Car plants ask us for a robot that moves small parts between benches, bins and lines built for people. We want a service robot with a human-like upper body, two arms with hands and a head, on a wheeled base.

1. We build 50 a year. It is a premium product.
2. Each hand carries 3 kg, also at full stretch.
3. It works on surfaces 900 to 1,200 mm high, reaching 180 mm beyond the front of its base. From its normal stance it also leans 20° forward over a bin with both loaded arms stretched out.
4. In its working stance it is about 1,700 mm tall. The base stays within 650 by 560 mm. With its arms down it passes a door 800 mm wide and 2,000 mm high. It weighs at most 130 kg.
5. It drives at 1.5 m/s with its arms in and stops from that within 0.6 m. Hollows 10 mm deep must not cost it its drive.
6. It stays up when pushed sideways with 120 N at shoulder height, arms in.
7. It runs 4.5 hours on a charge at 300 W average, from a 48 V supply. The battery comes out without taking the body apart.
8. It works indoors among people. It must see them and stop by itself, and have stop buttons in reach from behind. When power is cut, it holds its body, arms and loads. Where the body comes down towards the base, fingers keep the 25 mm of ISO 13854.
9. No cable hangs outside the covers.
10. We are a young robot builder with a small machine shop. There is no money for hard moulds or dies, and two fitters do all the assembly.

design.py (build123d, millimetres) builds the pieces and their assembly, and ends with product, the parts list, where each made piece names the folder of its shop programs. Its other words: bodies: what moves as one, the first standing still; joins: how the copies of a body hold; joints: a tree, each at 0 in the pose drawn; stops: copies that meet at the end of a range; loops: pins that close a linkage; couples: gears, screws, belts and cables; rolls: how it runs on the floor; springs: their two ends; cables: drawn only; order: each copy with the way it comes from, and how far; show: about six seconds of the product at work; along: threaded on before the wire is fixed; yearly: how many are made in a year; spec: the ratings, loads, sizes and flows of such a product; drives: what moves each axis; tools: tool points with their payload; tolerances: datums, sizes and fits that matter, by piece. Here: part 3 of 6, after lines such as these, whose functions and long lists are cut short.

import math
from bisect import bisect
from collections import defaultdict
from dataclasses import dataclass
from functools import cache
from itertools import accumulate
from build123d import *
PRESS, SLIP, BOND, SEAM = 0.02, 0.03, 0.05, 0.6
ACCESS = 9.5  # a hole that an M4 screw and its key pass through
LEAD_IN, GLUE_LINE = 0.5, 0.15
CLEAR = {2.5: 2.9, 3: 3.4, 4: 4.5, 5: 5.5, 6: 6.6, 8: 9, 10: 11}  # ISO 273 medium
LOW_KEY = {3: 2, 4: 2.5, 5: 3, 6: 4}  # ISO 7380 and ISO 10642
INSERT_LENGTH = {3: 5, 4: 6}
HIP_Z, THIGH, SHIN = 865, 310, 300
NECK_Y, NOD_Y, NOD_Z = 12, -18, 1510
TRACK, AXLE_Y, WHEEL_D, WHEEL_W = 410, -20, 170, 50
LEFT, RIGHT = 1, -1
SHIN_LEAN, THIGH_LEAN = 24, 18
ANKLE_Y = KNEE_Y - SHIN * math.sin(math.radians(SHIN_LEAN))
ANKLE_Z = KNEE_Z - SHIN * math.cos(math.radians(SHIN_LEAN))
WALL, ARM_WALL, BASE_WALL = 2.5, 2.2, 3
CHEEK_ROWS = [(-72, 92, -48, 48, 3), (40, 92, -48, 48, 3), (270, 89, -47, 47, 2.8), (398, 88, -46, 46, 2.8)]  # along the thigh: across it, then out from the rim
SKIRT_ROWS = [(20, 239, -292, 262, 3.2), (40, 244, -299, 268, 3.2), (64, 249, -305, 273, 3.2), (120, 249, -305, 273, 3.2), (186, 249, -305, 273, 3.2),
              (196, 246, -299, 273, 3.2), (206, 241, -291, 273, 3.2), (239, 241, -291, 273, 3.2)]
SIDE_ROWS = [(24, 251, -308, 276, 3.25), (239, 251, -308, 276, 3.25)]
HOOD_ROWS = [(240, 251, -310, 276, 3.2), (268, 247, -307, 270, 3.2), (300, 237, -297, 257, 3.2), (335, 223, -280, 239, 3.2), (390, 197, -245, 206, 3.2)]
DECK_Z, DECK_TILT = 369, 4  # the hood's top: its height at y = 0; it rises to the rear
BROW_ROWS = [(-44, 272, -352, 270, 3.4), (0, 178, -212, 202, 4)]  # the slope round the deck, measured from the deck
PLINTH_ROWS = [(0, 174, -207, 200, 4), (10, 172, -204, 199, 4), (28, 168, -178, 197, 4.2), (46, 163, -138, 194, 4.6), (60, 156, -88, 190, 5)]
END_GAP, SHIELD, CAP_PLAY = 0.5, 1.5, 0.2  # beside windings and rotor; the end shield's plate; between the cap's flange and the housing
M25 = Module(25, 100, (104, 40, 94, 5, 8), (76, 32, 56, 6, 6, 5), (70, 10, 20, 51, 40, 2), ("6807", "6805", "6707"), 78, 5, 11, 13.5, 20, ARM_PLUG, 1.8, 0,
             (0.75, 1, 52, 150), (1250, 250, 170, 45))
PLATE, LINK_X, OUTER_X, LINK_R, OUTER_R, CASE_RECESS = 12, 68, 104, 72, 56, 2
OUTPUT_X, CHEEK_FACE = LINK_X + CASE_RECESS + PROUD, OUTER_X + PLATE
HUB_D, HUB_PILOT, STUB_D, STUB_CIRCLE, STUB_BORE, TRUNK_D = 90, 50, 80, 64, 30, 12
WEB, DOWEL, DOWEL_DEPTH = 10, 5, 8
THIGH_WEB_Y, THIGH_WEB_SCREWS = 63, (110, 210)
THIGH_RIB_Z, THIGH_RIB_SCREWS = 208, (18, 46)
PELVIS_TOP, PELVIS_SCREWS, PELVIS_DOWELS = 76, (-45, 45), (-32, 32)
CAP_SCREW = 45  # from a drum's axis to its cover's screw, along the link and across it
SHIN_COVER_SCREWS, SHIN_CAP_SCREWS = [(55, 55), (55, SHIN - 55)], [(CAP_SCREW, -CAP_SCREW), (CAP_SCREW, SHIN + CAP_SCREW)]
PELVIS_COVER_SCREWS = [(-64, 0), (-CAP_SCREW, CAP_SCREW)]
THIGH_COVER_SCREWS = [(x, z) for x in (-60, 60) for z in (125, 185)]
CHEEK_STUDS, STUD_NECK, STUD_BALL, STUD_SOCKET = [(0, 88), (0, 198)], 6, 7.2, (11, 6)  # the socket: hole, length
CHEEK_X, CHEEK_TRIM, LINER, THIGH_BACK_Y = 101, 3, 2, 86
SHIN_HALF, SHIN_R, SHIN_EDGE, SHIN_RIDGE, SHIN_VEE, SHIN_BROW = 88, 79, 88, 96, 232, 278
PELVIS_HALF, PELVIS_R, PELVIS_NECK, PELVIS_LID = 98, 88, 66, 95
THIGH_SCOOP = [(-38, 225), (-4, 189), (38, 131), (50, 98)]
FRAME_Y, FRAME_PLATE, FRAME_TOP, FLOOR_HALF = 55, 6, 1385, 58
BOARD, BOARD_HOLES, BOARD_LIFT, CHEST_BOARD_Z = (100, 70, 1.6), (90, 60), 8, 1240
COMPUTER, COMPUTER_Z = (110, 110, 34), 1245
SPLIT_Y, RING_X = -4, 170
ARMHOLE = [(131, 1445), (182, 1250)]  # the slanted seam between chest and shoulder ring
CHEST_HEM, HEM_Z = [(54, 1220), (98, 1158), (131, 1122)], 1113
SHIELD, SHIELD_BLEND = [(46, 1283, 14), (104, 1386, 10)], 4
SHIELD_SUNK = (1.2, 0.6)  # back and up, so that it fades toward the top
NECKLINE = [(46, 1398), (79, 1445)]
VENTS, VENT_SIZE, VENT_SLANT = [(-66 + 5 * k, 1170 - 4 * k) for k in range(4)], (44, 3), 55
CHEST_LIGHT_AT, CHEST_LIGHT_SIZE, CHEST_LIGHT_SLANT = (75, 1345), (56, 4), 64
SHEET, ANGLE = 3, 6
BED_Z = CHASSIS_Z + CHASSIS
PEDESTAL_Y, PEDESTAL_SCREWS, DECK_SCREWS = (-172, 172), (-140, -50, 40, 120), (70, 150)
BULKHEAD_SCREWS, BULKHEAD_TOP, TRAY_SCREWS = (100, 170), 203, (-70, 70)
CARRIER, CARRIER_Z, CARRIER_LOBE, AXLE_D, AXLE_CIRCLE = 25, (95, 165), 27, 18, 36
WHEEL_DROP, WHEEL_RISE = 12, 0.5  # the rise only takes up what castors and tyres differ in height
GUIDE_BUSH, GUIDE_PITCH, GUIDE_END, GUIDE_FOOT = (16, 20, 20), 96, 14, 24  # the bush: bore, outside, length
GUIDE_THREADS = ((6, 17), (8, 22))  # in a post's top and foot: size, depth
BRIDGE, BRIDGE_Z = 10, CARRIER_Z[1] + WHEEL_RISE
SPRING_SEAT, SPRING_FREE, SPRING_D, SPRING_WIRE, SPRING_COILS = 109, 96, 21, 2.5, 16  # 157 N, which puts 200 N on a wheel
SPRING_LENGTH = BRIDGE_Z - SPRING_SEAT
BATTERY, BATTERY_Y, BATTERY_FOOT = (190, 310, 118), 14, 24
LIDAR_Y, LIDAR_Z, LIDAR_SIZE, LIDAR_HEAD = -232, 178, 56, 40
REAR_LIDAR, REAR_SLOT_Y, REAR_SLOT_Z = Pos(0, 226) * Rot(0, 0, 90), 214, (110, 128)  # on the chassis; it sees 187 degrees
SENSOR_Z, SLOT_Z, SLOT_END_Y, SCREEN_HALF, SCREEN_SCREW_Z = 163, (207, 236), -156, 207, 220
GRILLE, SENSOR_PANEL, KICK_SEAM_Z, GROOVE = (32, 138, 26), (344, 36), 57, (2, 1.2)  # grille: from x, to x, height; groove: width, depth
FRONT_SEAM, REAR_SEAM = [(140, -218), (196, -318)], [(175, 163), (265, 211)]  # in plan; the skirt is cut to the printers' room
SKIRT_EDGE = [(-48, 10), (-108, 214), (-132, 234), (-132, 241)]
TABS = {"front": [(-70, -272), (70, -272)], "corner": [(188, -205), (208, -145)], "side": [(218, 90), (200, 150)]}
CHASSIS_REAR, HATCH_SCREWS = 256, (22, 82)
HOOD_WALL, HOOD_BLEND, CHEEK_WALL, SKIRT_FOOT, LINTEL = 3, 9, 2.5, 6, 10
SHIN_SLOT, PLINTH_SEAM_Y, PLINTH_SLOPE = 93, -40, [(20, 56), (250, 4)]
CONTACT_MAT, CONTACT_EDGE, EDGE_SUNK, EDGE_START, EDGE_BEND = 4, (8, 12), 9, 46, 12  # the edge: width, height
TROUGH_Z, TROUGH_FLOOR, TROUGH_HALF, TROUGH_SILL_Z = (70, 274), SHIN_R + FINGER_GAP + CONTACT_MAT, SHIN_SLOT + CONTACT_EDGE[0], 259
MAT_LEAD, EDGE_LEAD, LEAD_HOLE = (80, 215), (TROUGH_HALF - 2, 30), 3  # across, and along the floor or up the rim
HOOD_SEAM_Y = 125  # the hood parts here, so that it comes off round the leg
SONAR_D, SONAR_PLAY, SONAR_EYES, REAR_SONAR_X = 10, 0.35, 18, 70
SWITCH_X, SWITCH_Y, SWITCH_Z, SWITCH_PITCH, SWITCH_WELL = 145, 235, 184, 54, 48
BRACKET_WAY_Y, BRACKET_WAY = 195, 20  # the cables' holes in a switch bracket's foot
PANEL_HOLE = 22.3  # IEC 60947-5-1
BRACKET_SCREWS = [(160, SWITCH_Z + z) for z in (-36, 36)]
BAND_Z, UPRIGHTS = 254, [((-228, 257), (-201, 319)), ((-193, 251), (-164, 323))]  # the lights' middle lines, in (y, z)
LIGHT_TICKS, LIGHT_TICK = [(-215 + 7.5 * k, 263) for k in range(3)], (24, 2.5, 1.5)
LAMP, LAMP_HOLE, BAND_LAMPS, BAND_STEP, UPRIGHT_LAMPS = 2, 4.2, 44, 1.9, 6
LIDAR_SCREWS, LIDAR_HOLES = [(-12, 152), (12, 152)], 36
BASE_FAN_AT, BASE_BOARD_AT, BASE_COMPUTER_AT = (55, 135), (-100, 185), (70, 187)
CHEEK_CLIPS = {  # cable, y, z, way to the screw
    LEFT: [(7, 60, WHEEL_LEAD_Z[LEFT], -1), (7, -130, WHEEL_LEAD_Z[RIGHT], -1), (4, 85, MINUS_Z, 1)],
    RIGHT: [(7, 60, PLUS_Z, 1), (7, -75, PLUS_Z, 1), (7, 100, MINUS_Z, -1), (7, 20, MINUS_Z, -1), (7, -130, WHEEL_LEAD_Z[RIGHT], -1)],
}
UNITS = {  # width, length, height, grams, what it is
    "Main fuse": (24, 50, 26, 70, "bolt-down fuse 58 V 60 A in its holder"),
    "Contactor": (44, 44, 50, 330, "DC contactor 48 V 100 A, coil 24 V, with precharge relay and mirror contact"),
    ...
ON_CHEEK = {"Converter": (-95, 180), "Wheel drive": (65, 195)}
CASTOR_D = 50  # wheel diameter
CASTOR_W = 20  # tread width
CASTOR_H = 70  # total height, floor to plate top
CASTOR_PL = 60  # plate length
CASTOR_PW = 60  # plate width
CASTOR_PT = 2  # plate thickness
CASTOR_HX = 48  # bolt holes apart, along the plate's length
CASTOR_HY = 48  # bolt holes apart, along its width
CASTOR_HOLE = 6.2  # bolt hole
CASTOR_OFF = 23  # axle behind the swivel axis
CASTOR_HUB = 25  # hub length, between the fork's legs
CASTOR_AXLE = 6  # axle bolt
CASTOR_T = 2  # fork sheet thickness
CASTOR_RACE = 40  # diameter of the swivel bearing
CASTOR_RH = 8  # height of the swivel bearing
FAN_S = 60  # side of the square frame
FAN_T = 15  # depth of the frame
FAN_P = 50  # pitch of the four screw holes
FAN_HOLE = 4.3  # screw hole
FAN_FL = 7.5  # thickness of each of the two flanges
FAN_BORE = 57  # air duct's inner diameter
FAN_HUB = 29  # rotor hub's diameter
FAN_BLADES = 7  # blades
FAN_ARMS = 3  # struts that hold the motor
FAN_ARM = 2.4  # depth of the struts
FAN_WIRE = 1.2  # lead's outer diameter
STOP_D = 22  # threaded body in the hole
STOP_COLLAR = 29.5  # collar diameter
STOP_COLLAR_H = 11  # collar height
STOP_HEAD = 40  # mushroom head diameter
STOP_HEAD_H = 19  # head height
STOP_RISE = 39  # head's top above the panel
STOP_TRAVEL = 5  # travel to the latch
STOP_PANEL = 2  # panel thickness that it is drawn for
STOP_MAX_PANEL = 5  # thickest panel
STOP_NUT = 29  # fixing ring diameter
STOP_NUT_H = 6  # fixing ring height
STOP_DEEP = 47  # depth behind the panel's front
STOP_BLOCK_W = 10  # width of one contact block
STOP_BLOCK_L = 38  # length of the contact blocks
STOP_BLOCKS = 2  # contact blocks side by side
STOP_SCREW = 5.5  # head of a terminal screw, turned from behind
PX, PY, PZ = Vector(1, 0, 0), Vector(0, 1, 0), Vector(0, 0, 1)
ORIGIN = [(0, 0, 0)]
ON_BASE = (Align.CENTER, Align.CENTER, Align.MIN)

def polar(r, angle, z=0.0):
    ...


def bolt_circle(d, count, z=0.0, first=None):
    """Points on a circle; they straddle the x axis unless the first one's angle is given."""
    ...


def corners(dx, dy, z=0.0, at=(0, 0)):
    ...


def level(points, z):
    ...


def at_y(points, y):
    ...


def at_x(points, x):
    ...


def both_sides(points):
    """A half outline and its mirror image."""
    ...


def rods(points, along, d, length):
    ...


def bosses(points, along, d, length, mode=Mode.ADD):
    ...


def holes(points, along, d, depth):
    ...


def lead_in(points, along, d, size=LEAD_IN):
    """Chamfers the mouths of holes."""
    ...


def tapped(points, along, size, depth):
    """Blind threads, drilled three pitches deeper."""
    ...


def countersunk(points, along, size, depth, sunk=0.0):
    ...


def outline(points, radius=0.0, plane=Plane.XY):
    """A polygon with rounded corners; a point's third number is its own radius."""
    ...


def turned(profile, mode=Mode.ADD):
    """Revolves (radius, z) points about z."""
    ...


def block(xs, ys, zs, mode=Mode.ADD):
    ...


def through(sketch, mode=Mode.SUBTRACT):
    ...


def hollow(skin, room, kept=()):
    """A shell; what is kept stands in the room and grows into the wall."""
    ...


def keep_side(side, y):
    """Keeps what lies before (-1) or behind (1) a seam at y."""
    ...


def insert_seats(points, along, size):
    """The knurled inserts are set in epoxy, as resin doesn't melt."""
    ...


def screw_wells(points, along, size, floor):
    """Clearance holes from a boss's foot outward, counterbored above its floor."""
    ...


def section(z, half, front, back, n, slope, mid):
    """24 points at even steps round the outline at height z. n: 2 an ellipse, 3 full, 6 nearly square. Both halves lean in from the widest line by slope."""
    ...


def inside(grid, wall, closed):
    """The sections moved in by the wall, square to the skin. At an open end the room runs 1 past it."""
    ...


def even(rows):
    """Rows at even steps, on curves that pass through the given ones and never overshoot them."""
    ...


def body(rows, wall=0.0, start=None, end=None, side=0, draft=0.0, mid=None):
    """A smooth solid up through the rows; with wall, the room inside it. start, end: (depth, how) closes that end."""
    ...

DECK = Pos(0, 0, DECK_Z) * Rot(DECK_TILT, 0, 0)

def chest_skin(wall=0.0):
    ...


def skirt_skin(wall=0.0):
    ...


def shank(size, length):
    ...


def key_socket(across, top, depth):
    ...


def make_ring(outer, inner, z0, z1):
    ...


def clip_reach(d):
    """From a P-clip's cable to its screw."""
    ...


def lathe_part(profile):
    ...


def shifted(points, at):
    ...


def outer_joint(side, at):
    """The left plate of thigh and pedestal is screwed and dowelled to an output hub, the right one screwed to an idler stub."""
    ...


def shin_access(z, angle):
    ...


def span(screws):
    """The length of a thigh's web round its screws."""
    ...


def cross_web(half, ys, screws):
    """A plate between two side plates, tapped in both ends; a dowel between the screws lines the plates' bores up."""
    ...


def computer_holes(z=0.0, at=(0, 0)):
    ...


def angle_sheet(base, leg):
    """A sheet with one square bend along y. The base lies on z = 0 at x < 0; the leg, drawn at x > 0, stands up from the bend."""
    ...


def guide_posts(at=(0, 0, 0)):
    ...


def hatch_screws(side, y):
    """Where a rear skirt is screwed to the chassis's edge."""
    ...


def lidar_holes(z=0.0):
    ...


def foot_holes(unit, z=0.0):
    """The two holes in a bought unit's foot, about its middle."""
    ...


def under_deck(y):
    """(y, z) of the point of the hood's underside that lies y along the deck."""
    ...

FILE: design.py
def make_pedestal_cheek(side):
    """x is the robot's y, and y the height over the floor. The hood lies on its top edge."""
    with BuildPart() as cheek:
        front, back = PEDESTAL_Y
        extrude(outline([(front, BED_Z), (back, BED_Z), (back, under_deck(back)[1]), under_deck(-90), (front, 240, 30)]), PLATE)
        through(outline([(62, 255), (145, 255), (145, 345), (62, 339)], 20))
        outer_joint(side, (ANKLE_Y, ANKLE_Z))
        holes(shifted([p for p in shin_access(0, SHIN_LEAN) if p[1] < OUTER_R], (ANKLE_Y, ANKLE_Z)), PZ, ACCESS, PLATE)
        holes([(y, z + way * clip_reach(d), 0) for d, y, z, way in CHEEK_CLIPS[side]], PZ, 4, PLATE)
        holes([(front + WEB / 2 + 3, z, 0) for z in BULKHEAD_SCREWS], PZ, CLEAR[6], PLATE)
        holes(level(BRACKET_SCREWS, 0), PZ, 5, PLATE)
        tapped([(front, SCREEN_SCREW_Z, PLATE / 2)], PX, 4, 10)
        if side == LEFT:
            holes([(y + dy, z, 0) for unit, (y, z) in ON_CHEEK.items() for _, dy, _ in foot_holes(unit)], PZ, 4, PLATE)
        else:
            holes(corners(*BOARD_HOLES, at=BASE_BOARD_AT), PZ, 3, PLATE)
            holes([(BASE_COMPUTER_AT[0] + v, BASE_COMPUTER_AT[1] + u, 0) for u, v, _ in computer_holes()], PZ, 4, PLATE)
        tapped([(y, BED_Z, PLATE / 2) for y in PEDESTAL_SCREWS], PY, 8, 22)
        tapped([(*under_deck(y), PLATE / 2) for y in DECK_SCREWS], Vector(polar(1, DECK_TILT - 90)), 4, 11)
    return cheek.part


def make_bulkhead():
    with BuildPart() as wall:
        cross_web(OUTER_X, (BED_Z + 3.5, BULKHEAD_TOP), BULKHEAD_SCREWS)  # the battery's front foot slides under it
        holes(level(LIDAR_SCREWS, 0) + corners(FAN_P, FAN_P, at=BASE_FAN_AT)[::3], PZ, 4, WEB)
        holes([(*BASE_FAN_AT, 0)], PZ, FAN_BORE, WEB)
        tapped([(x, BULKHEAD_TOP, WEB / 2) for x in TRAY_SCREWS], -PY, 4, 10)
    return wall.part


BULKHEAD_Y = PEDESTAL_Y[0] + 3


def lidar_bracket_flats():
    """The shelf, drawn from above, and the leg that hangs on the bulkhead."""
    reach = BULKHEAD_Y - 2 * SHEET - LIDAR_Y
    with BuildSketch() as shelf:
        add(outline([(0, -22), (0, 22), (-reach - 28, 22, 6), (-reach - 28, -22, 6)]))
        with Locations((-reach, 0)), GridLocations(LIDAR_HOLES, 0, 2, 1):
            Circle(CLEAR[4] / 2, mode=Mode.SUBTRACT)
    with BuildSketch() as leg:
        add(outline([(0, -22), (30, -22, 6), (30, 22, 6), (0, 22)]))
        with Locations([(LIDAR_Z - 2 * SHEET - z, x) for x, z in LIDAR_SCREWS]):
            Circle(CLEAR[4] / 2, mode=Mode.SUBTRACT)
    return shelf.sketch, leg.sketch


def make_lidar_bracket():
    with BuildPart() as bracket:
        angle_sheet(*lidar_bracket_flats())
    return bracket.part


def switch_bracket_flats():
    """The foot that lies on a pedestal cheek, and the panel that stands out from it."""
    half, bend_y, middle = SWITCH_PITCH - 4, SWITCH_Y - 2 * SHEET, SWITCH_X - CHEEK_FACE - 2 * SHEET
    front = BRACKET_SCREWS[0][0] - 12 - bend_y
    with BuildSketch() as foot:
        add(outline([(0, -half), (0, half), (front, half, 6), (front, -half, 6)]))
        with Locations([(y - bend_y, z - SWITCH_Z) for y, z in BRACKET_SCREWS]):
            Circle(CLEAR[5] / 2, mode=Mode.SUBTRACT)
        with Locations((BRACKET_WAY_Y - bend_y, 0)), GridLocations(0, SWITCH_PITCH, 1, 2):
            Circle(BRACKET_WAY / 2, mode=Mode.SUBTRACT)
    with BuildSketch() as panel:
        add(outline([(0, -half), (2 * middle, -half, 6), (2 * middle, half, 6), (0, half)]))
        with Locations((middle, 0)), GridLocations(0, SWITCH_PITCH, 1, 2):
            Circle(PANEL_HOLE / 2, mode=Mode.SUBTRACT)
    return foot.sketch, panel.sketch


def make_switch_bracket():
    with BuildPart() as bracket:
        angle_sheet(*switch_bracket_flats())
        holes([(2 * SHEET, 0, SWITCH_X - CHEEK_FACE)], -PX, 3, SHEET)
    return bracket.part


def make_lidar():
    with BuildPart() as lidar:
        with BuildSketch():
            RectangleRounded(LIDAR_SIZE, LIDAR_SIZE, 8)
        extrude(amount=26)
        turned([(0, 26), (LIDAR_HEAD / 2, 26), (LIDAR_HEAD / 2, 58, 4), (0, 58)])
        holes(lidar_holes(), PZ, 4, 8)
    return lidar.part


def make_sonar():
    with BuildPart() as sonar:
        block((-17, 17), (-8, 8), (-16, -6))
        bosses([(x, 0, -6) for x in (-SONAR_EYES / 2, SONAR_EYES / 2)], PZ, SONAR_D, 4.8)
    return sonar.part


def make_wheel_carrier():
    """x runs along the robot from the axle, and y is the height over the floor. It slides straight up and down, so neither thrust nor braking changes the wheel's load."""
    (low, top), half, axle_z = CARRIER_Z, GUIDE_PITCH / 2 + GUIDE_END, WHEEL_D / 2
    seats = [(y, top, CARRIER / 2) for _, y, _ in guide_posts()]
    with BuildPart() as carrier:
        extrude(outline(both_sides([(CARRIER_LOBE, axle_z - CARRIER_LOBE, 18), (CARRIER_LOBE, low, 7), (half, low, 2), (half, top, 2)])), CARRIER)
        holes(shifted(bolt_circle(AXLE_CIRCLE, 4), (0, axle_z)), PZ, CLEAR[6], CARRIER)
        holes([(0, axle_z, 0)], PZ, AXLE_D + SLIP, CARRIER)
        holes(seats, -PY, GUIDE_BUSH[1] - PRESS, top - low)
        lead_in(seats, -PY, GUIDE_BUSH[1] - PRESS)
        holes([(0, top, CARRIER / 2)], -PY, SPRING_D + 1, top - SPRING_SEAT)
    return carrier.part


def make_guide_bush():
    bore, outside, length = GUIDE_BUSH
    return make_ring(outside, bore, 0, length)


def guide_post_profile():
    """Its foot stops the carrier's drop."""
    r, foot, stop, top, c = GUIDE_BUSH[0] / 2 - SLIP, GUIDE_FOOT / 2, CARRIER_Z[0] - WHEEL_DROP - BED_Z, BRIDGE_Z - BED_Z, LEAD_IN
    return [(foot - c, 0), (foot, c), (foot, stop), (r, stop), (r, top - c), (r - c, top)], [(0, 0), (0, top)]


def make_guide_post():
    with BuildPart() as post:
        lathe_part(guide_post_profile())
        tapped(ORIGIN, PZ, *GUIDE_THREADS[1])
        tapped([(0, 0, BRIDGE_Z - BED_Z)], -PZ, *GUIDE_THREADS[0])
    return post.part


def make_guide_bridge():
    """Ties the posts' tops. It is the spring's upper seat, and the stop on which the wheel bears the robot when that leans or crosses a sill."""
    with BuildPart() as bridge:
        with BuildSketch():
            RectangleRounded(CARRIER, GUIDE_PITCH + 2 * GUIDE_END, 6)
        extrude(amount=BRIDGE)
        holes(guide_posts(), PZ, CLEAR[6], BRIDGE)
    return bridge.part


def make_wheel_spring():
    return make_ring(SPRING_D, SPRING_D - 2 * SPRING_WIRE, 0, SPRING_LENGTH)


def make_hub_motor():
    """Axle flange, stator, gears and brake; z runs outward from the carrier."""
    with BuildPart() as motor:
        turned([(4, -8), (AXLE_D / 2, -8), (AXLE_D / 2, 0), (25, 0), (25, 10), (58, 10), (58, 44), (0, 44), (0, 0), (4, 0)])
        holes(bolt_circle(AXLE_CIRCLE, 4), PZ, 6, 12)
    return motor.part


def make_drive_wheel():
    with BuildPart() as wheel:
        turned([(25.05, 3), (WHEEL_D / 2, 3, 8), (WHEEL_D / 2, 3 + WHEEL_W, 8), (0, 3 + WHEEL_W), (0, 44.1), (58.5, 44.1), (58.5, 9.9), (25.05, 9.9)])
    return wheel.part


def battery_holes(z=0.0, at=(0, 0)):
    return [(at[0] + x, at[1] + (BATTERY[1] + BATTERY_FOOT) / 2, z) for x in (-80, 80)]


def make_battery():
    width, length, height = BATTERY
    with BuildPart() as battery:
        Box(width, length, height, align=ON_BASE)
        fillet(battery.edges().filter_by(Axis.Z), 8)
        Box(width - 10, length + 2 * BATTERY_FOOT, 3, align=ON_BASE)
        holes(battery_holes(), PZ, CLEAR[6], 3)
    return battery.part


def make_unit(unit):
    """A bought electric unit: a closed case on a foot with two holes."""
    width, length, height = UNITS[unit][:3]
    with BuildPart() as case:
        Box(width, length, height, align=ON_BASE)
        fillet(case.edges().filter_by(Axis.Z), 3)
        Box(min(width - 8, 30), length + 24, 3, align=ON_BASE)
        holes(foot_holes(unit), PZ, CLEAR[4], 3)
    return case.part


def make_computer():
    width, length, height = COMPUTER
    with BuildPart() as computer:
        Box(width, length, height - 10, align=ON_BASE)
        Box(width - 10, length + 24, 3, align=ON_BASE)
        with GridLocations(12, 0, 9, 1):
            Box(2, length, height, align=ON_BASE)
        holes(computer_holes(), PZ, CLEAR[4], 3)
    return computer.part


def make_board(peg=None):
    """peg: where a large fuse holder is located in the board."""
    with BuildPart() as board:
        Box(*BOARD, align=ON_BASE)
        holes(corners(*BOARD_HOLES), PZ, 3.2, BOARD[2])
        if peg:
            holes([(*peg, 0)], PZ, 2.4, BOARD[2])
    return board.part


def make_charging_socket():
    with BuildPart() as socket:
        turned([(0, -25), (11, -25), (11, 0), (14, 0), (14, 3), (8, 3), (8, -10), (0, -10)])
    return socket.part


def make_panel_nut():
    return make_ring(STOP_NUT, STOP_D, -STOP_NUT_H, 0)


def make_start_button():
    with BuildPart() as button:
        turned([(0, -25), (11, -25), (11, 0), (14, 0), (14, 6, 1), (10, 6), (10, 4), (9.5, 4), (9.5, 7, 1), (0, 7)])
    return button.part


def make_isolator_knob():
    with BuildPart() as knob:
        turned([(0, -13), (11, -13), (11, 0), (19, 0), (19, 8, 1), (16, 8), (16, 12), (0, 12)])
        extrude(outline(both_sides([(4, -15), (4, 15)]), 3), 26)
        holes([(-4, 8, 19)], PX, 6, 8)  # for a padlock
    return knob.part


def make_isolator_contacts():
    with BuildPart() as contacts:
        block((-22.5, 22.5), (-25, 25), (-68, -13))
        fillet(contacts.edges().filter_by(Axis.Z), 3)
    return contacts.part


# ======== Castor, fan and stop button, as sold
def make_castor_plate():
    with BuildPart() as plate:
        with Locations((0, 0, -CASTOR_PT / 2)):
            Box(CASTOR_PL, CASTOR_PW, CASTOR_PT)
        fillet(plate.edges().filter_by(Axis.Z), 2.5 * CASTOR_PT)
        with GridLocations(CASTOR_HX, CASTOR_HY, 2, 2):
            Hole(CASTOR_HOLE / 2)
        with Locations((0, 0, -CASTOR_PT)):  # upper ball race
            Cone(0.36 * CASTOR_RACE, 0.46 * CASTOR_RACE, 0.45 * CASTOR_RH, rotation=(180, 0, 0), align=(Align.CENTER, Align.CENTER, Align.MIN))
        floor = CASTOR_PT + CASTOR_RH + CASTOR_T
        with Locations((0, 0, -floor / 2 - 0.2)):  # king pin, riveted under the fork
            Cylinder(CASTOR_AXLE / 2 + 1, floor + 0.4 - CASTOR_PT)
        with Locations((0, 0, -floor - 0.2)):
            Cone(0.8 * CASTOR_AXLE + 1, 0.6 * CASTOR_AXLE, 0.3 * CASTOR_AXLE, rotation=(180, 0, 0), align=(Align.CENTER, Align.CENTER, Align.MIN))
        Cylinder(0.8 * CASTOR_AXLE, CASTOR_PT, mode=Mode.SUBTRACT)  # the pin's head lies sunk in the plate
    return plate.part


def make_castor_fork():
    top, axle = -CASTOR_PT - CASTOR_RH, CASTOR_D / 2 - CASTOR_H
    with BuildPart() as fork:
        with BuildSketch(Plane.YZ):  # bent sheet: a crown and two legs
            with Locations((0, top - CASTOR_H)):
                RectangleRounded(CASTOR_HUB + 2 * CASTOR_T, 2 * CASTOR_H, 2.5 * CASTOR_T)
                RectangleRounded(CASTOR_HUB, 2 * CASTOR_H - 2 * CASTOR_T, 1.5 * CASTOR_T, mode=Mode.SUBTRACT)
        extrude(amount=2 * CASTOR_D, both=True)
        with BuildSketch(Plane.XZ):  # outline from the side
            with Locations((-CASTOR_OFF, axle)):
                Circle(1.3 * CASTOR_AXLE)
            with Locations((0, top - CASTOR_RH / 2)):
                Rectangle(CASTOR_RACE, CASTOR_RH)
            make_hull()
        extrude(amount=CASTOR_D, both=True, mode=Mode.INTERSECT)
        with Locations((0, 0, top)):  # lower ball race
            Cone(CASTOR_RACE / 2, 0.46 * CASTOR_RACE, 0.5 * CASTOR_RH, align=(Align.CENTER, Align.CENTER, Align.MIN))
        with Locations((0, 0, top)):
            Cylinder(CASTOR_AXLE / 2 + 1.1, 3 * CASTOR_RH, mode=Mode.SUBTRACT)
        with Locations(Location((-CASTOR_OFF, 0, axle), (90, 0, 0))):
            Cylinder(CASTOR_AXLE / 2, CASTOR_HUB + 2 * CASTOR_T + 1.6 * CASTOR_AXLE)
        for side in (-1, 1):  # bolt head and nut
            with BuildSketch(Plane((-CASTOR_OFF, side * (CASTOR_HUB / 2 + CASTOR_T), axle), (1, 0, 0), (0, side, 0))):
                RegularPolygon(0.8 * CASTOR_AXLE, 6, major_radius=False)
            extrude(amount=0.65 * CASTOR_AXLE)
    return fork.part


def make_castor_wheel():
    with BuildPart() as wheel:
        with Locations(Location((-CASTOR_OFF, 0, CASTOR_D / 2 - CASTOR_H), (90, 0, 0))):
            Cylinder(CASTOR_D / 2, CASTOR_W)
        fillet(wheel.edges().filter_by(GeomType.CIRCLE), 0.16 * CASTOR_W)
        for side in (-1, 1):
            with Locations(Location((-CASTOR_OFF, side * CASTOR_W / 2, CASTOR_D / 2 - CASTOR_H), (90, 0, 0))):
                Cylinder(0.38 * CASTOR_D, 0.06 * CASTOR_W, mode=Mode.SUBTRACT)  # the rim lies in from the tread
                Cylinder(0.33 * CASTOR_D, 0.6 * CASTOR_W, mode=Mode.SUBTRACT)
        with Locations(Location((-CASTOR_OFF, 0, CASTOR_D / 2 - CASTOR_H), (90, 0, 0))):
            Cylinder(0.9 * CASTOR_AXLE + 2, CASTOR_HUB - 0.4)
            Cylinder(CASTOR_AXLE / 2 + 0.1, 2 * CASTOR_HUB, mode=Mode.SUBTRACT)
    return wheel.part


def make_fan_frame():
    with BuildPart() as frame:
        with BuildSketch(Plane.XY, Plane.XY.offset(FAN_T - FAN_FL)):
            RectangleRounded(FAN_S, FAN_S, (FAN_S - FAN_P) * 0.42)
        extrude(amount=FAN_FL)
        with Locations((0, 0, FAN_T / 2)):
            Cylinder(FAN_S / 2 - 0.2, FAN_T)
            Cylinder(FAN_BORE / 2, FAN_T, mode=Mode.SUBTRACT)
        with Locations((0, 0, FAN_ARM / 2)):
            Cylinder(FAN_HUB / 2, FAN_ARM)  # motor's base, with the circuit board inside
        reach = (FAN_BORE + 1 - FAN_HUB) / 2 + 1
        for k in range(FAN_ARMS):
            with Locations(Location((0, 0, 0), (0, 0, 360 / FAN_ARMS * k - 90)) * Location((FAN_HUB / 2 - 1 + reach / 2, 0, FAN_ARM / 2))):
                Box(reach, 2 * FAN_WIRE + 1.4, FAN_ARM)
        with Locations(*[(x, y, FAN_T / 2) for x in (-FAN_P / 2, FAN_P / 2) for y in (-FAN_P / 2, FAN_P / 2)]):
            Cylinder(FAN_HOLE / 2, FAN_T, mode=Mode.SUBTRACT)
        with Locations((0, -FAN_HUB / 2 + 1 - FAN_S / 2, FAN_WIRE / 2)):
            Box(2 * FAN_WIRE + 0.1, FAN_S, FAN_WIRE + 0.1, mode=Mode.SUBTRACT)  # the leads' channel, out through the flange
    return frame.part

def make_fan_rotor():
    low, high = FAN_ARM + 0.4, FAN_T - 0.5
    tall, tip = high - low - 0.8, FAN_BORE / 2 - 0.012 * FAN_S - 0.1
    with BuildPart() as blade:
        for r, lean in ((FAN_HUB / 2 - 0.6, 48), (tip + 2, 28)):
            c, s = math.cos(math.radians(lean)), math.sin(math.radians(lean))
            half = tall / s / 2 * 0.94
            with BuildSketch(Plane((r, 0, (low + high) / 2), (0, c, s), (1, 0, 0))):
                with BuildLine():
                    ThreePointArc((-half, 0), (0, half * 0.14 + 0.5 + FAN_S / 150), (half, 0))
                    ThreePointArc((half, 0), (0, half * 0.14), (-half, 0))
                make_face()
        loft()
        with Locations((0, 0, (low + high) / 2)):
            Cylinder(tip, high - low, mode=Mode.INTERSECT)
    with BuildPart() as rotor:
        with Locations((0, 0, (low + high) / 2)):
            Cylinder(FAN_HUB / 2, high - low)
        fillet(rotor.edges().group_by(Axis.Z)[-1], FAN_HUB * 0.04)
        for k in range(FAN_BLADES):
            add(blade.part.rotate(Axis.Z, 360 / FAN_BLADES * k))
    return rotor.part


def make_fan_leads():
    start, end = -FAN_HUB / 2 + 0.9, -FAN_S / 2 - 12  # the first 12 mm of about 300
    with BuildPart() as leads:
        with Locations(*[Location((x, (start + end) / 2, FAN_WIRE / 2), (90, 0, 0)) for x in (-FAN_WIRE / 2, FAN_WIRE / 2)]):
            Cylinder(FAN_WIRE / 2 - 0.02, start - end)
    return leads.part


def make_stop_body():
    with BuildPart() as body:
        Cylinder(STOP_COLLAR / 2, STOP_COLLAR_H, align=(Align.CENTER, Align.CENTER, Align.MIN))
        fillet(body.edges().group_by(Axis.Z)[-1], 1.2)
        Cylinder(STOP_D / 2, STOP_MAX_PANEL + STOP_NUT_H + 2, rotation=(180, 0, 0), align=(Align.CENTER, Align.CENTER, Align.MIN))
        with Locations((0, 0, STOP_COLLAR_H)):
            Cylinder(0.41 * STOP_D + 0.15, 2 * STOP_TRAVEL + 2, mode=Mode.SUBTRACT)  # the head's stem slides here
    return body.part


def make_stop_head():
    with BuildPart() as head:
        with Locations((0, 0, STOP_RISE - STOP_HEAD_H / 2)):
            Cylinder(STOP_HEAD / 2, STOP_HEAD_H)
        fillet(head.edges().group_by(Axis.Z)[-1], 0.5 * STOP_HEAD_H)
        fillet(head.edges().group_by(Axis.Z)[0], 1.5)
        with Locations((0, 0, STOP_COLLAR_H - 0.8)):
            Cylinder(0.41 * STOP_D, STOP_RISE - STOP_COLLAR_H - 2, align=(Align.CENTER, Align.CENTER, Align.MIN))
        with BuildSketch(Plane.XY.offset(STOP_RISE)):  # arrows that show the way to turn
            for a in (0, 120, 240):
                SlotArc(CenterArc((0, 0), 0.19 * STOP_HEAD, a, 60), 0.035 * STOP_HEAD)
                with Locations(Location((0.19 * STOP_HEAD * math.cos(math.radians(a)), 0.19 * STOP_HEAD * math.sin(math.radians(a)), 0), (0, 0, a + 30))):
                    RegularPolygon(0.07 * STOP_HEAD, 3)
        extrude(amount=-0.7, mode=Mode.SUBTRACT)
    return head.part


def make_stop_nut():
    with BuildPart() as nut:
        with Locations((0, 0, -STOP_PANEL - STOP_NUT_H / 2)):
            Cylinder(STOP_NUT / 2, STOP_NUT_H)
            with PolarLocations(STOP_NUT / 2, 12):
                Cylinder(0.05 * STOP_NUT, STOP_NUT_H, mode=Mode.SUBTRACT)
            Cylinder(STOP_D / 2, STOP_NUT_H, mode=Mode.SUBTRACT)
    return nut.part


def make_stop_contacts():
    top = -STOP_MAX_PANEL - STOP_NUT_H - 2
    with BuildPart() as contacts:
        with Locations((0, 0, top - 3)):
            Box(STOP_COLLAR, STOP_COLLAR, 6)  # coupling on the body's end
        fillet(contacts.edges().filter_by(Axis.Z), 2)
        with Locations((0, 0, (top - 6 - STOP_DEEP) / 2)):
            with GridLocations(STOP_BLOCK_W, 0, STOP_BLOCKS, 1):
                Box(STOP_BLOCK_W - 0.3, STOP_BLOCK_L, STOP_DEEP + top - 6)
        with GridLocations(STOP_BLOCK_W, STOP_BLOCK_L, STOP_BLOCKS, 2):
            with Locations((0, 0, 8 - STOP_DEEP)):
                Box(4.5, 12, 4.5, mode=Mode.SUBTRACT)  # the wire goes in at the block's end
        with GridLocations(STOP_BLOCK_W, STOP_BLOCK_L - 10, STOP_BLOCKS, 2):
            with Locations((0, 0, -STOP_DEEP)):
                Cylinder(STOP_SCREW / 2 + 0.5, 6, mode=Mode.SUBTRACT)
            with Locations((0, 0, 2.2 - STOP_DEEP)):
                Cylinder(STOP_SCREW / 2, 2.4)  # terminal screw, sunk
            with Locations((0, 0, 1 - STOP_DEEP)):
                Box(STOP_SCREW, 1, 1.6, mode=Mode.SUBTRACT)
    return contacts.part


# ======== Base covers
TROUGH = Pos(0, ANKLE_Y, ANKLE_Z) * Rot(-75, 0, 0)  # the shin, lying back as far as it goes


def hood_body(rows, wall):
    """Lofted through closed curves that start at the rear."""
    grid = [section(*row, 0, None) for row in rows]
    rings = inside(grid, wall, (None, None)) if wall else grid
    return Solid.make_loft([Wire(Edge.make_spline(ring[6:] + ring[:6], periodic=True, parameters=list(range(25)))) for ring in rings])


@cache
def hood_skin(wall=0.0):
    """The hood as a closed body, or the room under it."""
    with BuildPart() as crown:
        add(hood_body(BROW_ROWS, wall))
        block((-450, 450), (-450, 450), (-240, BROW_ROWS[0][0] + 1))
        if wall:
            block((-450, 450), (-450, 450), (-wall, wall), Mode.SUBTRACT)
    with BuildPart() as skin:
        add(hood_body(even(HOOD_ROWS), wall))
        add(DECK * crown.part, mode=Mode.INTERSECT)
        fillet(skin.edges().sort_by(SortBy.LENGTH)[-3:-1], HOOD_BLEND - wall)
    return skin.part


def deck_points(z=0.0):
    return [(x, y, z) for x in (-OUTER_X - PLATE / 2, OUTER_X + PLATE / 2) for y in DECK_SCREWS]


def hood_opening(side):
    """The way for the shin in the hood (-1) or its tail (1), seen from above."""
    half, end = (SHIN_SLOT + 5, -135) if side < 0 else (TROUGH_HALF + SEAM, 250)
    return outline(both_sides([(half, end), (half, HOOD_SEAM_Y - side * 100)]), 10)


def tail_notch():
    """The trough's mouth, seen from behind"""
    return outline(both_sides([(TROUGH_HALF + SEAM, TROUGH_SILL_Z), (TROUGH_HALF + SEAM, TROUGH_SILL_Z + 65)]), 5, Plane.XZ)


@cache
def hood_shell():
    return hood_skin().cut(hood_skin(HOOD_WALL))


def hood_part(side):
    add(hood_shell())
    block((-400, 400), (HOOD_SEAM_Y + side * SEAM / 2, side * 400), (0, 500), Mode.INTERSECT)
    through(hood_opening(side))
    holes([(DECK * Pos(p)).position for p in deck_points(1)], -Plane(DECK).z_dir, CLEAR[5], 6)


def on_hood(start, way):
    """Where a line from inside leaves the hood, and the way out that is square to it there."""
    return max(hood_skin().find_intersection_points(Axis(start, way)), key=lambda hit: hit[0].dot(Vector(way)))


@cache
def lamp_holes():
    """(place, way out, diameter) of the holes behind the lights, one for each LED"""
    lines = [((0, 0, BAND_Z), polar(1, BAND_STEP * (k - (BAND_LAMPS - 1) / 2) - 90), LAMP_HOLE) for k in range(BAND_LAMPS)]
    for side in (LEFT, RIGHT):
        for foot, top in (map(Vector, at_x(upright, 0)) for upright in UPRIGHTS):
            lines += [(foot + (top - foot) * ((k + 0.5) / UPRIGHT_LAMPS), PX * side, LAMP_HOLE) for k in range(UPRIGHT_LAMPS)]
        lines += [(tick, PX * side, LAMP_HOLE / 2) for tick in at_x(LIGHT_TICKS, 0)]
    return [(*on_hood(start, way), d) for start, way, d in lines]


def make_hood():
    with BuildPart() as hood:
        hood_part(-1)
        add([rod for at, out, d in lamp_holes() for rod in rods([at + out], -out, d, HOOD_WALL + 2)], mode=Mode.SUBTRACT)
    return hood.part


def make_hood_tail():
    with BuildPart() as tail:
        hood_part(1)
        through(tail_notch())
    return tail.part


@cache
def light_layer():
    return body(HOOD_ROWS, -1.6).cut(body(HOOD_ROWS, -0.1))


def light_piece(side, points):
    with BuildPart() as guide:
        add(light_layer())
        extrude(outline(points, plane=Plane.YZ.offset(side * 0.1)), side * 300, mode=Mode.INTERSECT)
    return guide.part


def make_light_guide(side):
    return light_piece(side, [(-330, 251), (-226, 251), (-196, 320), (-205, 320), (-233, 257), (-330, 257)])


def make_light_bar(side):
    return light_piece(side, [(-197, 251), (-189, 251), (-160, 323), (-168, 323)])


def make_light_tick():
    with BuildPart() as tick:
        with BuildSketch():
            SlotOverall(*LIGHT_TICK[:2])
        extrude(amount=LIGHT_TICK[2])
    return tick.part


def tick_frames(side):
    foot, top = map(Vector, at_x(UPRIGHTS[0], 0))
    spots = [on_hood(tick, PX * side) for tick in at_x(LIGHT_TICKS, 0)]
    return [Plane(at + out * 0.1, x_dir=out.cross(PX.cross(top - foot)), z_dir=out).location for at, out in spots]


def make_hood_lamp():
    """Flexible strips and their corner links, drawn as they are stuck inside the hood"""
    with BuildPart() as lamp:
        hollow(*(hood_body(even(HOOD_ROWS), HOOD_WALL + depth) for depth in (0.1, LAMP)))
        through(outline([(-330, 249), (-189, 249), (-159, 323), (-169, 323), (-190, 270), (-217, 270), (-195, 320), (-206, 320), (-233, 259), (-330, 259)], plane=Plane.YZ),
                Mode.INTERSECT)
    return lamp.part


@cache
def plinth_skin(wall=0.0):
    (y0, z0), (y1, z1) = PLINTH_SLOPE
    with BuildPart() as skin:
        add(body(PLINTH_ROWS, wall))
        through(outline([(-250, -5), (y1, -5), (y1, z1 - wall), (y0, z0 - wall, 200), (-250, 58 - wall)], plane=Plane.YZ), Mode.INTERSECT)
    return skin.part


def plinth_opening():
    return outline(both_sides([(SHIN_SLOT, -122), (SHIN_SLOT, 100)]), 8)


def make_plinth_nose():
    with BuildPart() as nose:
        hollow(plinth_skin(), plinth_skin(BASE_WALL))
        keep_side(-1, PLINTH_SEAM_Y)
        through(plinth_opening())
    return nose.part


def trough_rim():
    """The top and the foot of the trough's sloping rear edge, in the deck's (y, z)."""
    _, y, z = (DECK.inverse() * TROUGH * Pos(0, TROUGH_FLOOR - CONTACT_MAT, TROUGH_Z[1] - 8)).position
    return Vector(PLINTH_ROWS[0][3], -GLUE_LINE), Vector(y, z)


def along_edge(height, start=EDGE_START):
    """A band over (or under) the line that a contact edge is stuck on: back along the plinth's slope, then down the trough's rim."""
    (top, foot), (a, b) = trough_rim(), (Vector(y, z - EDGE_SUNK) for y, z in PLINTH_SLOPE)
    with BuildSketch(Plane.YZ) as band:
        with BuildLine():
            FilletPolyline(a + (b - a) * ((start - a.X) / (b.X - a.X)), Axis(a, b - a).intersect(Axis(top, foot - top)), foot, radius=EDGE_BEND)
            offset(amount=abs(height), side=Side.LEFT if height > 0 else Side.RIGHT)
        make_face()
    return band.sketch


def edge_lead(side):
    """Where a contact edge's lead leaves its underside, in the deck's frame; z looks into the base."""
    top, foot = trough_rim()
    up = (top - foot).normalized()
    y, z, _ = foot + up * EDGE_LEAD[1]
    return Plane((side * EDGE_LEAD[0], y, z), x_dir=PX, z_dir=(0, -up.Y, up.X))


def make_plinth_wing(side):
    seats, slot = [p for p in deck_points() if p[0] * side > 0], Pos(side * SHIN_SLOT, 0)
    with BuildPart() as wing:
        cheek = Solid.make_box(2 * (SHIN_SLOT + BASE_WALL), 500, 100, Plane((-SHIN_SLOT - BASE_WALL, -250, -10)))
        (y0, z0), (y1, z1) = PLINTH_SLOPE
        backing = outline([(y0, z0 + 9), (y0, z0 - EDGE_SUNK - BASE_WALL), (y1, z1 - EDGE_SUNK - BASE_WALL - 2), (y1, z0 + 9)], plane=Plane.YZ)
        ledge = extrude(backing, TROUGH_HALF + BASE_WALL, both=True, mode=Mode.PRIVATE)
        hollow(plinth_skin(), plinth_skin(BASE_WALL), [cheek, ledge, *rods(level(seats, -5), PZ, 14, 80)])
        block((side * SHIN_SLOT, side * 300), (PLINTH_SEAM_Y + SEAM / 2, 300), (-10, 90), Mode.INTERSECT)
        extrude(slot * along_edge(20, EDGE_START - SEAM), CONTACT_EDGE[0] + SEAM / 2, dir=PX * side, mode=Mode.SUBTRACT)  # the contact edge's rebate
        screw_wells(seats, PZ, 4, 4)
    return wing.part


def make_trough():  # lines the way that the shin lies back into
    on_deck, (top, foot), under = TROUGH.inverse() * DECK, trough_rim(), TROUGH_FLOOR + BASE_WALL
    front, top, foot = (tuple((on_deck * Pos(0, p.X, p.Y)).position)[1:] for p in (Vector(0, top.Y), top, foot))
    with BuildPart() as trough:
        block((-SHIN_SLOT - BASE_WALL, SHIN_SLOT + BASE_WALL), (-90, under), TROUGH_Z)
        extrude(outline([top, foot, *((y, z - BASE_WALL) for y, z in (foot, top))], plane=Plane.YZ), TROUGH_HALF, both=True)  # the contact edges' flanges
        block((-SHIN_SLOT, SHIN_SLOT), (-100, TROUGH_FLOOR), (0, 400), Mode.SUBTRACT)
        through(outline([front, top, foot, (foot[0], TROUGH_Z[1]), (under, TROUGH_Z[1]), (under, 0)], plane=Plane.YZ), Mode.INTERSECT)
        holes(at_y([MAT_LEAD], TROUGH_FLOOR), PY, LEAD_HOLE, BASE_WALL)
        for side in (LEFT, RIGHT):
            with Locations(on_deck * edge_lead(side).location * Pos(side * LEAD_HOLE / 2, 0)):
                Box(2 * LEAD_HOLE, LEAD_HOLE, 3 * BASE_WALL, mode=Mode.SUBTRACT)
    return trough.part


def make_contact_edge():  # a hollow rubber profile, drawn as it is stuck on
    with BuildPart() as edge:
        extrude(along_edge(CONTACT_EDGE[1]), CONTACT_EDGE[0] / 2, both=True)
    return edge.part


def make_contact_mat():
    with BuildPart() as mat:
        extrude(outline(both_sides([(SHIN_SLOT - 3, TROUGH_Z[0] + 2), (SHIN_SLOT - 3, TROUGH_Z[1] - 2)]), 5), CONTACT_MAT)
    return mat.part


def skirt_shell(skin, room, tabs):
    """A wall of the base with the feet that lie on the chassis, each between two gussets."""
    with BuildPart(mode=Mode.PRIVATE) as foot:
        extrude(outline([(-8, 0), (70, 0), (70, 120), (-8, SKIRT_FOOT)], plane=Plane.XZ), 10, both=True)
        block((-10, 80), (-6, 6), (SKIRT_FOOT, 130), Mode.SUBTRACT)
    hollow(skin, room, [Plane((x, y, BED_Z), x_dir=(x, y - AXLE_Y, 0), z_dir=PZ) * foot.solid() for x, y in tabs])
    holes(level(tabs, BED_Z), PZ, CLEAR[4], SKIRT_FOOT)


def sink_in_skirt(sketch):
    """Sinks what a sketch shows from the front into the skirt's face."""
    add(extrude(Plane.XZ * sketch, 400, mode=Mode.PRIVATE).cut(skirt_skin(GROOVE[1])), mode=Mode.SUBTRACT)


def kick_seam():
    return outline(both_sides([(300, KICK_SEAM_Z), (300, KICK_SEAM_Z + GROOVE[0])]))


def tabs(kind, side):
    return [(side * x, y) for x, y in TABS[kind]]


def sonar_frames():
    """Where the ultrasonic pairs sit in the skirt: z looks outward from the wall's outer face. The last two look to the rear"""
    frames = []
    for (_, half, front, back, n), way, xs in ((SKIRT_ROWS[3], -1, (0, -155, 155, -245, 245)), (SIDE_ROWS[0], 1, (-REAR_SONAR_X, REAR_SONAR_X))):
        mid, deep = (front + back) / 2, (back - front) / 2
        for x in xs:
            y = deep * (1 - (abs(x) / half) ** n) ** (1 / n)
            out = Vector(math.copysign((abs(x) / half) ** (n - 1) / half, x), way * (y / deep) ** (n - 1) / deep, 0)
            frames.append(Plane((x, mid + way * y, SENSOR_Z), x_dir=PZ.cross(out), z_dir=out))
    return frames


def sonar_holes(frames):
    for frame in frames:
        holes([frame.from_local_coords((x, 0, 3)) for x in (-SONAR_EYES / 2, SONAR_EYES / 2)], -frame.z_dir, SONAR_D + SONAR_PLAY, 9)


def lidar_slot():
    through(outline([(-400, SLOT_Z[0]), (-178, SLOT_Z[0], 20), (SLOT_END_Y, SLOT_Z[1] - 4, 4), (-400, SLOT_Z[1] - 4)], plane=Plane.YZ))


def make_lidar_tray():
    """The floor of the lidar's slot."""
    rear, notch, bay = BULKHEAD_Y + WEB, PEDESTAL_Y[0] - LINER - SEAM, LIDAR_SIZE / 2 + SEAM
    half = [(125, -285, 170), (206, -218, 120), (220, notch, 3), (OUTER_X - 1, notch), (OUTER_X - 1, rear), (bay, rear), (bay, LIDAR_Y - bay, 8)]
    with BuildPart() as tray:
        extrude(outline(both_sides(half), 1), LINER)
        holes([(x, BULKHEAD_Y + WEB / 2, 0) for x in TRAY_SCREWS], PZ, CLEAR[4], LINER)
    return tray.part


def screen_screws():
    return both_sides([(OUTER_X + PLATE / 2, SCREEN_SCREW_Z)])


def make_lidar_screen():
    """The black wall at the back of the lidar's slot; y is the height over the floor."""
    with BuildPart() as screen:
        extrude(outline(both_sides([(SCREEN_HALF, BULKHEAD_TOP + LINER + SEAM), (SCREEN_HALF, SKIRT_ROWS[-1][0])]), 2), LINER)
        holes(level(screen_screws(), 0), PZ, CLEAR[4], LINER)
    return screen.part


def make_front_skirt():
    with BuildPart() as skirt:
        skirt_shell(skirt_skin(), skirt_skin(BASE_WALL), TABS["front"])
        extrude(outline(both_sides(FRONT_SEAM)), SLOT_Z[0], mode=Mode.INTERSECT)
        with BuildSketch(mode=Mode.PRIVATE) as marks:  # the seam round the sensors' panel, and the grilles' sunk fields
            with Locations((0, SENSOR_Z)):
                RectangleRounded(*SENSOR_PANEL, 6)
            offset(amount=-GROOVE[0], mode=Mode.SUBTRACT)
            with Locations(both_sides([(sum(GRILLE[:2]) / 2, SENSOR_Z)])):
                RectangleRounded(GRILLE[1] - GRILLE[0], GRILLE[2], 2)
            add(kick_seam())
        sink_in_skirt(marks.sketch)
        sonar_holes(sonar_frames()[:3])
        with BuildSketch(Plane.XZ):
            for side in (LEFT, RIGHT):
                with Locations([(side * (40 + 9 * k), SENSOR_Z) for k in range(11)]):
                    Rectangle(4.5, 22, rotation=side * 25)
        extrude(amount=400, mode=Mode.SUBTRACT)
    return skirt.part


def make_corner_skirt(side):
    """The lidar's slot ends in a pocket beside the screen; a lip on the rear edge shuts the step to the side panel."""
    pocket_x, pocket = SCREEN_HALF + SEAM, ((PEDESTAL_Y[0] - LINER, SLOT_END_Y + BASE_WALL), (SLOT_Z[0] - BASE_WALL, SKIRT_ROWS[-1][0]))
    with BuildPart() as room:
        add(skirt_skin(BASE_WALL))
        add(Solid.make_box(600, 700, 20, Plane((-300, -350, SLOT_Z[1] - 4))).cut(skirt_skin(LINTEL)), mode=Mode.SUBTRACT)  # a flange over the slot
        block((side * pocket_x, side * 300), *pocket, Mode.SUBTRACT)
    with BuildPart() as skirt:
        skirt_shell(skirt_skin(), room.solid(), tabs("corner", side))
        edge = [(y - SEAM, z) for y, z in SKIRT_EDGE]
        lip = outline([*((y + 1, z) for y, z in edge), *((y - BASE_WALL, z) for y, z in edge[::-1])], plane=Plane.YZ)
        add(extrude(lip, side * 300, mode=Mode.PRIVATE) & body(SIDE_ROWS).cut(skirt_skin(1)))
        extrude(outline([*edge, (-400, 241), (-400, 10)], plane=Plane.YZ), side * 300, mode=Mode.INTERSECT)
        through(outline(both_sides([(x + SEAM, y) for x, y in FRONT_SEAM])))
        lidar_slot()
        block((side * pocket_x, side * (pocket_x + BASE_WALL)), *pocket)
        sink_in_skirt(kick_seam())
        sonar_holes([sonar_frames()[4 if side == LEFT else 3]])
    return skirt.part


def make_side_panel(side):
    with BuildPart() as panel:
        skirt_shell(body(SIDE_ROWS), body(SIDE_ROWS, BASE_WALL), tabs("side", side))
        extrude(outline([*SKIRT_EDGE, (300, 241), (300, 10)], plane=Plane.YZ), side * 300, mode=Mode.INTERSECT)
        through(outline(both_sides([*REAR_SEAM, (REAR_SEAM[1][0], 320)])))
    return panel.part


def make_rear_skirt(side):
    """A hatch, screwed from outside, behind which the battery slides out. The switches stand on their own bracket at the bottom of its well,
    and the rear scanner looks out along the slot under that"""
    floor, seats = Plane((side * SWITCH_X, SWITCH_Y, SWITCH_Z), x_dir=PZ, z_dir=PY), hatch_screws(side, CHASSIS_REAR)
    with BuildSketch(floor) as rim:
        SlotCenterToCenter(SWITCH_PITCH, SWITCH_WELL + 2 * BASE_WALL)
    with BuildPart() as skirt:
        (low, high), head = REAR_SLOT_Z, LIDAR_HEAD / 2 + 1
        lining = Solid.make_box(600, 100, high - low + 2 * BASE_WALL, Plane((-300, REAR_SLOT_Y - BASE_WALL, low - BASE_WALL)))
        hollow(body(SIDE_ROWS), body(SIDE_ROWS, BASE_WALL), [extrude(rim.sketch, 50, mode=Mode.PRIVATE), lining, *rods(seats, PY, 14, 30)])
        block((-300, 300), (REAR_SLOT_Y, 300), REAR_SLOT_Z, Mode.SUBTRACT)
        through(outline(both_sides([(head, 150), (head, REAR_LIDAR.position.Y + head, head - 1)])))
        seam = [(SEAM / 2, REAR_SEAM[0][1]), *REAR_SEAM, (REAR_SEAM[1][0], 320), (SEAM / 2, 320)]
        through(outline([(side * x, y + SEAM) for x, y in seam]), Mode.INTERSECT)
        with BuildSketch(floor.offset(BASE_WALL)):
            SlotCenterToCenter(SWITCH_PITCH, SWITCH_WELL)
        extrude(amount=50, mode=Mode.SUBTRACT)
        holes([floor.origin + PZ * (way * SWITCH_PITCH / 2) for way in (-1, 1)], PY, STOP_HEAD + 2, BASE_WALL)
        holes([floor.origin], PY, CLEAR[3], BASE_WALL)
        screw_wells(seats, PY, 4, 4)
        sonar_holes([sonar_frames()[6 if side == LEFT else 5]])
    return skirt.part


# ======== Leg covers
def shin_pads(points):
    """Pads and countersunk holes that bear on both side plates."""
    for side in (LEFT, RIGHT):
        bosses(at_x(points, side * (LINK_X + PLATE)), PX * side, 14, SHIN_HALF - LINK_X - PLATE - 1)
        countersunk(at_x(points, side * SHIN_HALF), -PX * side, 4, 10)


def shin_prow(wall):
    """The faceted front: two faces that meet in a ridge, cut back to a vee under the knee."""
    with BuildPart() as prow:
        plan = [(0, wall - SHIN_RIDGE), (SHIN_HALF - wall, wall - SHIN_EDGE, 7 - wall), (SHIN_HALF - wall, 9), (wall - SHIN_HALF, 9), (wall - SHIN_HALF, wall - SHIN_EDGE, 7 - wall)]
        extrude(outline(plan), SHIN)
        face = [(-SHIN_R, 0), (-SHIN_RIDGE - 1, 50), (-SHIN_RIDGE - 1, SHIN_VEE - 7), (-SHIN_EDGE - 1, SHIN_BROW), (-SHIN_R, SHIN)]
        through(outline([(10, 0), *((y + wall, z) for y, z in face), (10, SHIN)], plane=Plane.YZ), Mode.INTERSECT)
    return prow.part


def shin_half(side):
    block((-100, 100), (side * SEAM / 2, side * 120), (SEAM, SHIN - SEAM), Mode.INTERSECT)
    holes([(-100, 0, 0), (-100, 0, SHIN)], PX, HUB_D + 4, 200)
    shin_pads([(side * y, z) for y, z in SHIN_COVER_SCREWS])


def make_shin_front():
    with BuildPart() as cover:
        hollow(shin_prow(0), shin_prow(WALL))
        shin_half(-1)
    return cover.part


def make_shin_back():
    with BuildPart() as cover:
        with BuildSketch():
            RectangleRounded(2 * SHIN_HALF, 2 * SHIN_R, 7)
            offset(amount=-WALL, mode=Mode.SUBTRACT)
        extrude(amount=SHIN)
        shin_half(1)
    return cover.part


def make_shin_cap():
    """A quarter of a drum, so that it comes out between the next link's plates."""
    with BuildPart() as cap:
        for wall, mode in ((0, Mode.ADD), (WALL, Mode.SUBTRACT)):
            half, r = SHIN_HALF - wall, SHIN_R - wall
            revolve(outline([(-half, 0), (half, 0), (half, r, 7 - wall), (-half, r, 7 - wall)]), Axis.X, 90, mode=mode)
        keep_side(1, 0)
        holes([(-100, 0, 0)], PX, HUB_D + 4, 200)
        shin_pads([(CAP_SCREW, CAP_SCREW)])
    return cap.part


def make_pelvis_cover():
    """The front half; turned about z it is the back half."""
    with BuildPart() as cover:
        for wall, mode in ((0, Mode.ADD), (WALL, Mode.SUBTRACT)):
            r, neck, lid = PELVIS_R - wall, PELVIS_NECK - wall, PELVIS_LID - wall
            with BuildSketch(Plane.YZ):
                with BuildLine():
                    drum = CenterArc((0, 0), r, 162, 108)
                    Polyline(drum @ 1, (5, -r), (5, lid), (-neck, lid), (-neck, lid - 14), drum @ 0)
                make_face()
            extrude(amount=PELVIS_HALF - wall, both=True, mode=mode)
        keep_side(-1, 0)
        holes([(-100, 0, 0)], PX, HUB_D + 4, 200)
        holes([(0, 0, PELVIS_TOP)], PZ, M25.case[0] + 6, 30)
        for side in (LEFT, RIGHT):
            seats = at_x(PELVIS_COVER_SCREWS, side * (LINK_X + PLATE))
            bosses(seats, PX * side, 13, PELVIS_HALF - LINK_X - PLATE - 1)
            screw_wells(seats, PX * side, 4, 4)
    return cover.part


def make_thigh_front():
    """A scoop that the shin folds into, with a lip under the hip drum."""
    seat_y = THIGH_WEB_Y - WEB / 2
    seats = at_y(THIGH_COVER_SCREWS, seat_y)
    with BuildPart() as cover:
        behind = [(y + 2, z + 2.2) for y, z in reversed(THIGH_SCOOP)]
        bosses(seats, -PY, 12, 80)
        through(outline([*((y + 1, z + 1) for y, z in THIGH_SCOOP), (-90, 90), (-90, 233)], plane=Plane.YZ))
        extrude(outline([*THIGH_SCOOP, *behind], plane=Plane.YZ), CHEEK_X - 1.5, both=True)
        insert_seats(seats, -PY, 4)
    return cover.part


def make_thigh_back():
    seats = at_y(THIGH_COVER_SCREWS, THIGH_WEB_Y + WEB / 2)
    with BuildPart() as cover:
        block((1 - CHEEK_X, CHEEK_X - 1), (THIGH_BACK_Y - BASE_WALL, THIGH_BACK_Y), (35, 205))
        for side in (LEFT, RIGHT):
            block((side * (CHEEK_X - 1), side * (CHEEK_X - 1 - BASE_WALL)), (THIGH_BACK_Y - 12, THIGH_BACK_Y), (45, 200))
        bosses(seats, PY, 14, THIGH_BACK_Y - seats[0][1])
        screw_wells(seats, PY, 4, 4)
    return cover.part


@cache
def cheek_skin(wall=0.0):
    """The rim lies in y = 0; a facet runs down from the knee's centre."""
    with BuildPart() as skin:
        add(body(CHEEK_ROWS, wall, start=(70, "y"), end=(88, "dome"), side=1, draft=4))
        through(outline([(52 - 1.1 * wall, 4), (14 - 1.1 * wall, -80), (80, -80), (80, 4)], plane=Plane.YZ))
    return skin.part


def make_thigh_cheek():
    with BuildPart() as cheek:
        add(cheek_skin())
        block((-200, 200), (CHEEK_TRIM, 100), (-200, 500), Mode.INTERSECT)
        add(cheek_skin(CHEEK_WALL), mode=Mode.SUBTRACT)
    return cheek.part


def make_cheek_liner():
    """Closes a cheek's open side; drawn like the thigh plate that it lies on."""
    rim = Plane.XZ.offset(CHEEK_X - CHEEK_TRIM - OUTER_X)
    with BuildPart() as liner:
        with BuildSketch():
            add(rim.to_local_coords(cheek_skin(CHEEK_WALL + 0.4).intersect(rim).face()))
            for y, z, width, height in ((THIGH_WEB_Y, sum(THIGH_WEB_SCREWS) / 2, WEB, span(THIGH_WEB_SCREWS)),
                                        (sum(THIGH_RIB_SCREWS) / 2, THIGH_RIB_Z, span(THIGH_RIB_SCREWS), WEB)):
                with Locations((y, z)):
                    Rectangle(width + SEAM, height + SEAM, mode=Mode.SUBTRACT)
        extrude(amount=LINER, dir=PZ)
        holes([(0, 0, 0), (0, THIGH, 0)], PZ, HUB_D + 1, LINER)
        holes(shin_access(SHIN, SHIN_LEAN + THIGH_LEAN), PZ, ACCESS, LINER)
        holes([Vector(0, THIGH) + Vector(p).rotate(Axis.Z, -THIGH_LEAN) for p in both_sides(PELVIS_COVER_SCREWS)], PZ, ACCESS, LINER)
    return liner.part


SPINE_SEAT = CHEEK_FACE + 0.5 - CHEEK_X + CHEEK_TRIM  # on the grommets' flanges


def make_cheek_spine():  # bonded into the cheek
    with BuildPart() as spine:
        bosses(at_y(CHEEK_STUDS, SPINE_SEAT), PY, 20, 40)
        block((-3, 3), (SPINE_SEAT + 14, 60), [z for _, z in CHEEK_STUDS])
        add(cheek_skin(CHEEK_WALL + 0.1), mode=Mode.INTERSECT)
        insert_seats(at_y(CHEEK_STUDS, SPINE_SEAT), PY, 4)
    return spine.part


def make_ball_stud():
    centre = STUD_SOCKET[1] + 0.5 + math.sqrt(STUD_BALL**2 - STUD_NECK**2) / 2
    with BuildPart() as stud:
        turned([(0, centre), (STUD_NECK / 2, centre), (STUD_NECK / 2, 0), (2, 0), *shank(4, INSERT_LENGTH[4])])
        with Locations((0, 0, centre)):
            Sphere(STUD_BALL / 2)
        key_socket(LOW_KEY[4], centre + STUD_BALL / 2, 3)
    return stud.part


# ======== Torso shells
SHELL_SEAT = FRAME_Y + FRAME_PLATE


def neckline(play=0.0):
    """The opening for the collar, seen from the front."""
    (x0, z0), (x1, z1) = NECKLINE
    return outline(both_sides([(x0 - play, z0 + play, 20), (x1 - play, z1), (x1 - play, NOD_Z)]))


def chest_hem():
    return [(*CHEST_HEM[0], 16), (*CHEST_HEM[1], 60), (*CHEST_HEM[2], 20), (200, CHEST_HEM[2][1])]


def shield_floor(wall=0.0):
    return Pos(0, *SHIELD_SUNK) * chest_skin(wall)


@cache
def breast(wall=0.0):
    """The chest's skin with the shield that is sunk between its lights."""
    skin, floor, shield = chest_skin(wall), shield_floor(wall), Plane.XZ * outline(both_sides(SHIELD))

    def across_blend(edge, t):
        """From the air to the inside; the ramp runs on past both faces by half its width."""
        at, across = edge @ t, (edge % t).cross(PY)
        out = across * math.copysign(SHIELD_BLEND, across.dot(at - shield.face().center()))
        top, foot = (min((hit for hit, _ in face.find_intersection_points(Axis(p, PY))), key=lambda hit: hit.Y) for face, p in ((skin, at + out), (floor, at)))
        top, foot = top + (top - foot) / 2, foot + (foot - top) / 2
        return Vector(top.X, -160, top.Z), top, foot, Vector(foot.X, -60, foot.Z)

    sides = [[Edge.make_spline(list(points), parameters=list(range(7))) for points in zip(*(across_blend(edge, k / 6) for k in range(7)))] for edge in shield.edges()]
    return skin.cut(Solid.make_loft([Wire(rim) for rim in zip(*sides)], ruled=True).cut(floor))


def chest_outline(side):
    """Hem, armholes and neckline, seen from the front or the back."""
    hem = chest_hem() if side < 0 else [(200, HEM_Z)]
    with BuildSketch() as sketch:
        add(outline(both_sides([*hem, (200, ARMHOLE[1][1]), *ARMHOLE[::-1]])))
        add(neckline(), mode=Mode.SUBTRACT)
    return sketch.sketch


def chest_half(side):
    skin = breast if side < 0 else chest_skin
    hollow(skin(), skin(WALL))
    keep_side(side, SPLIT_Y)
    through(Plane.XZ * chest_outline(side), Mode.INTERSECT)


def vent_slots():
    with BuildSketch() as slots:
        with Locations(VENTS):
            SlotOverall(*VENT_SIZE, rotation=VENT_SLANT)
    return slots.sketch


def light_slot(side, play=0.0):
    with BuildSketch() as slot:
        with Locations((side * CHEST_LIGHT_AT[0], CHEST_LIGHT_AT[1])):
            SlotOverall(*(size - play for size in CHEST_LIGHT_SIZE), rotation=side * CHEST_LIGHT_SLANT)
    return slot.sketch
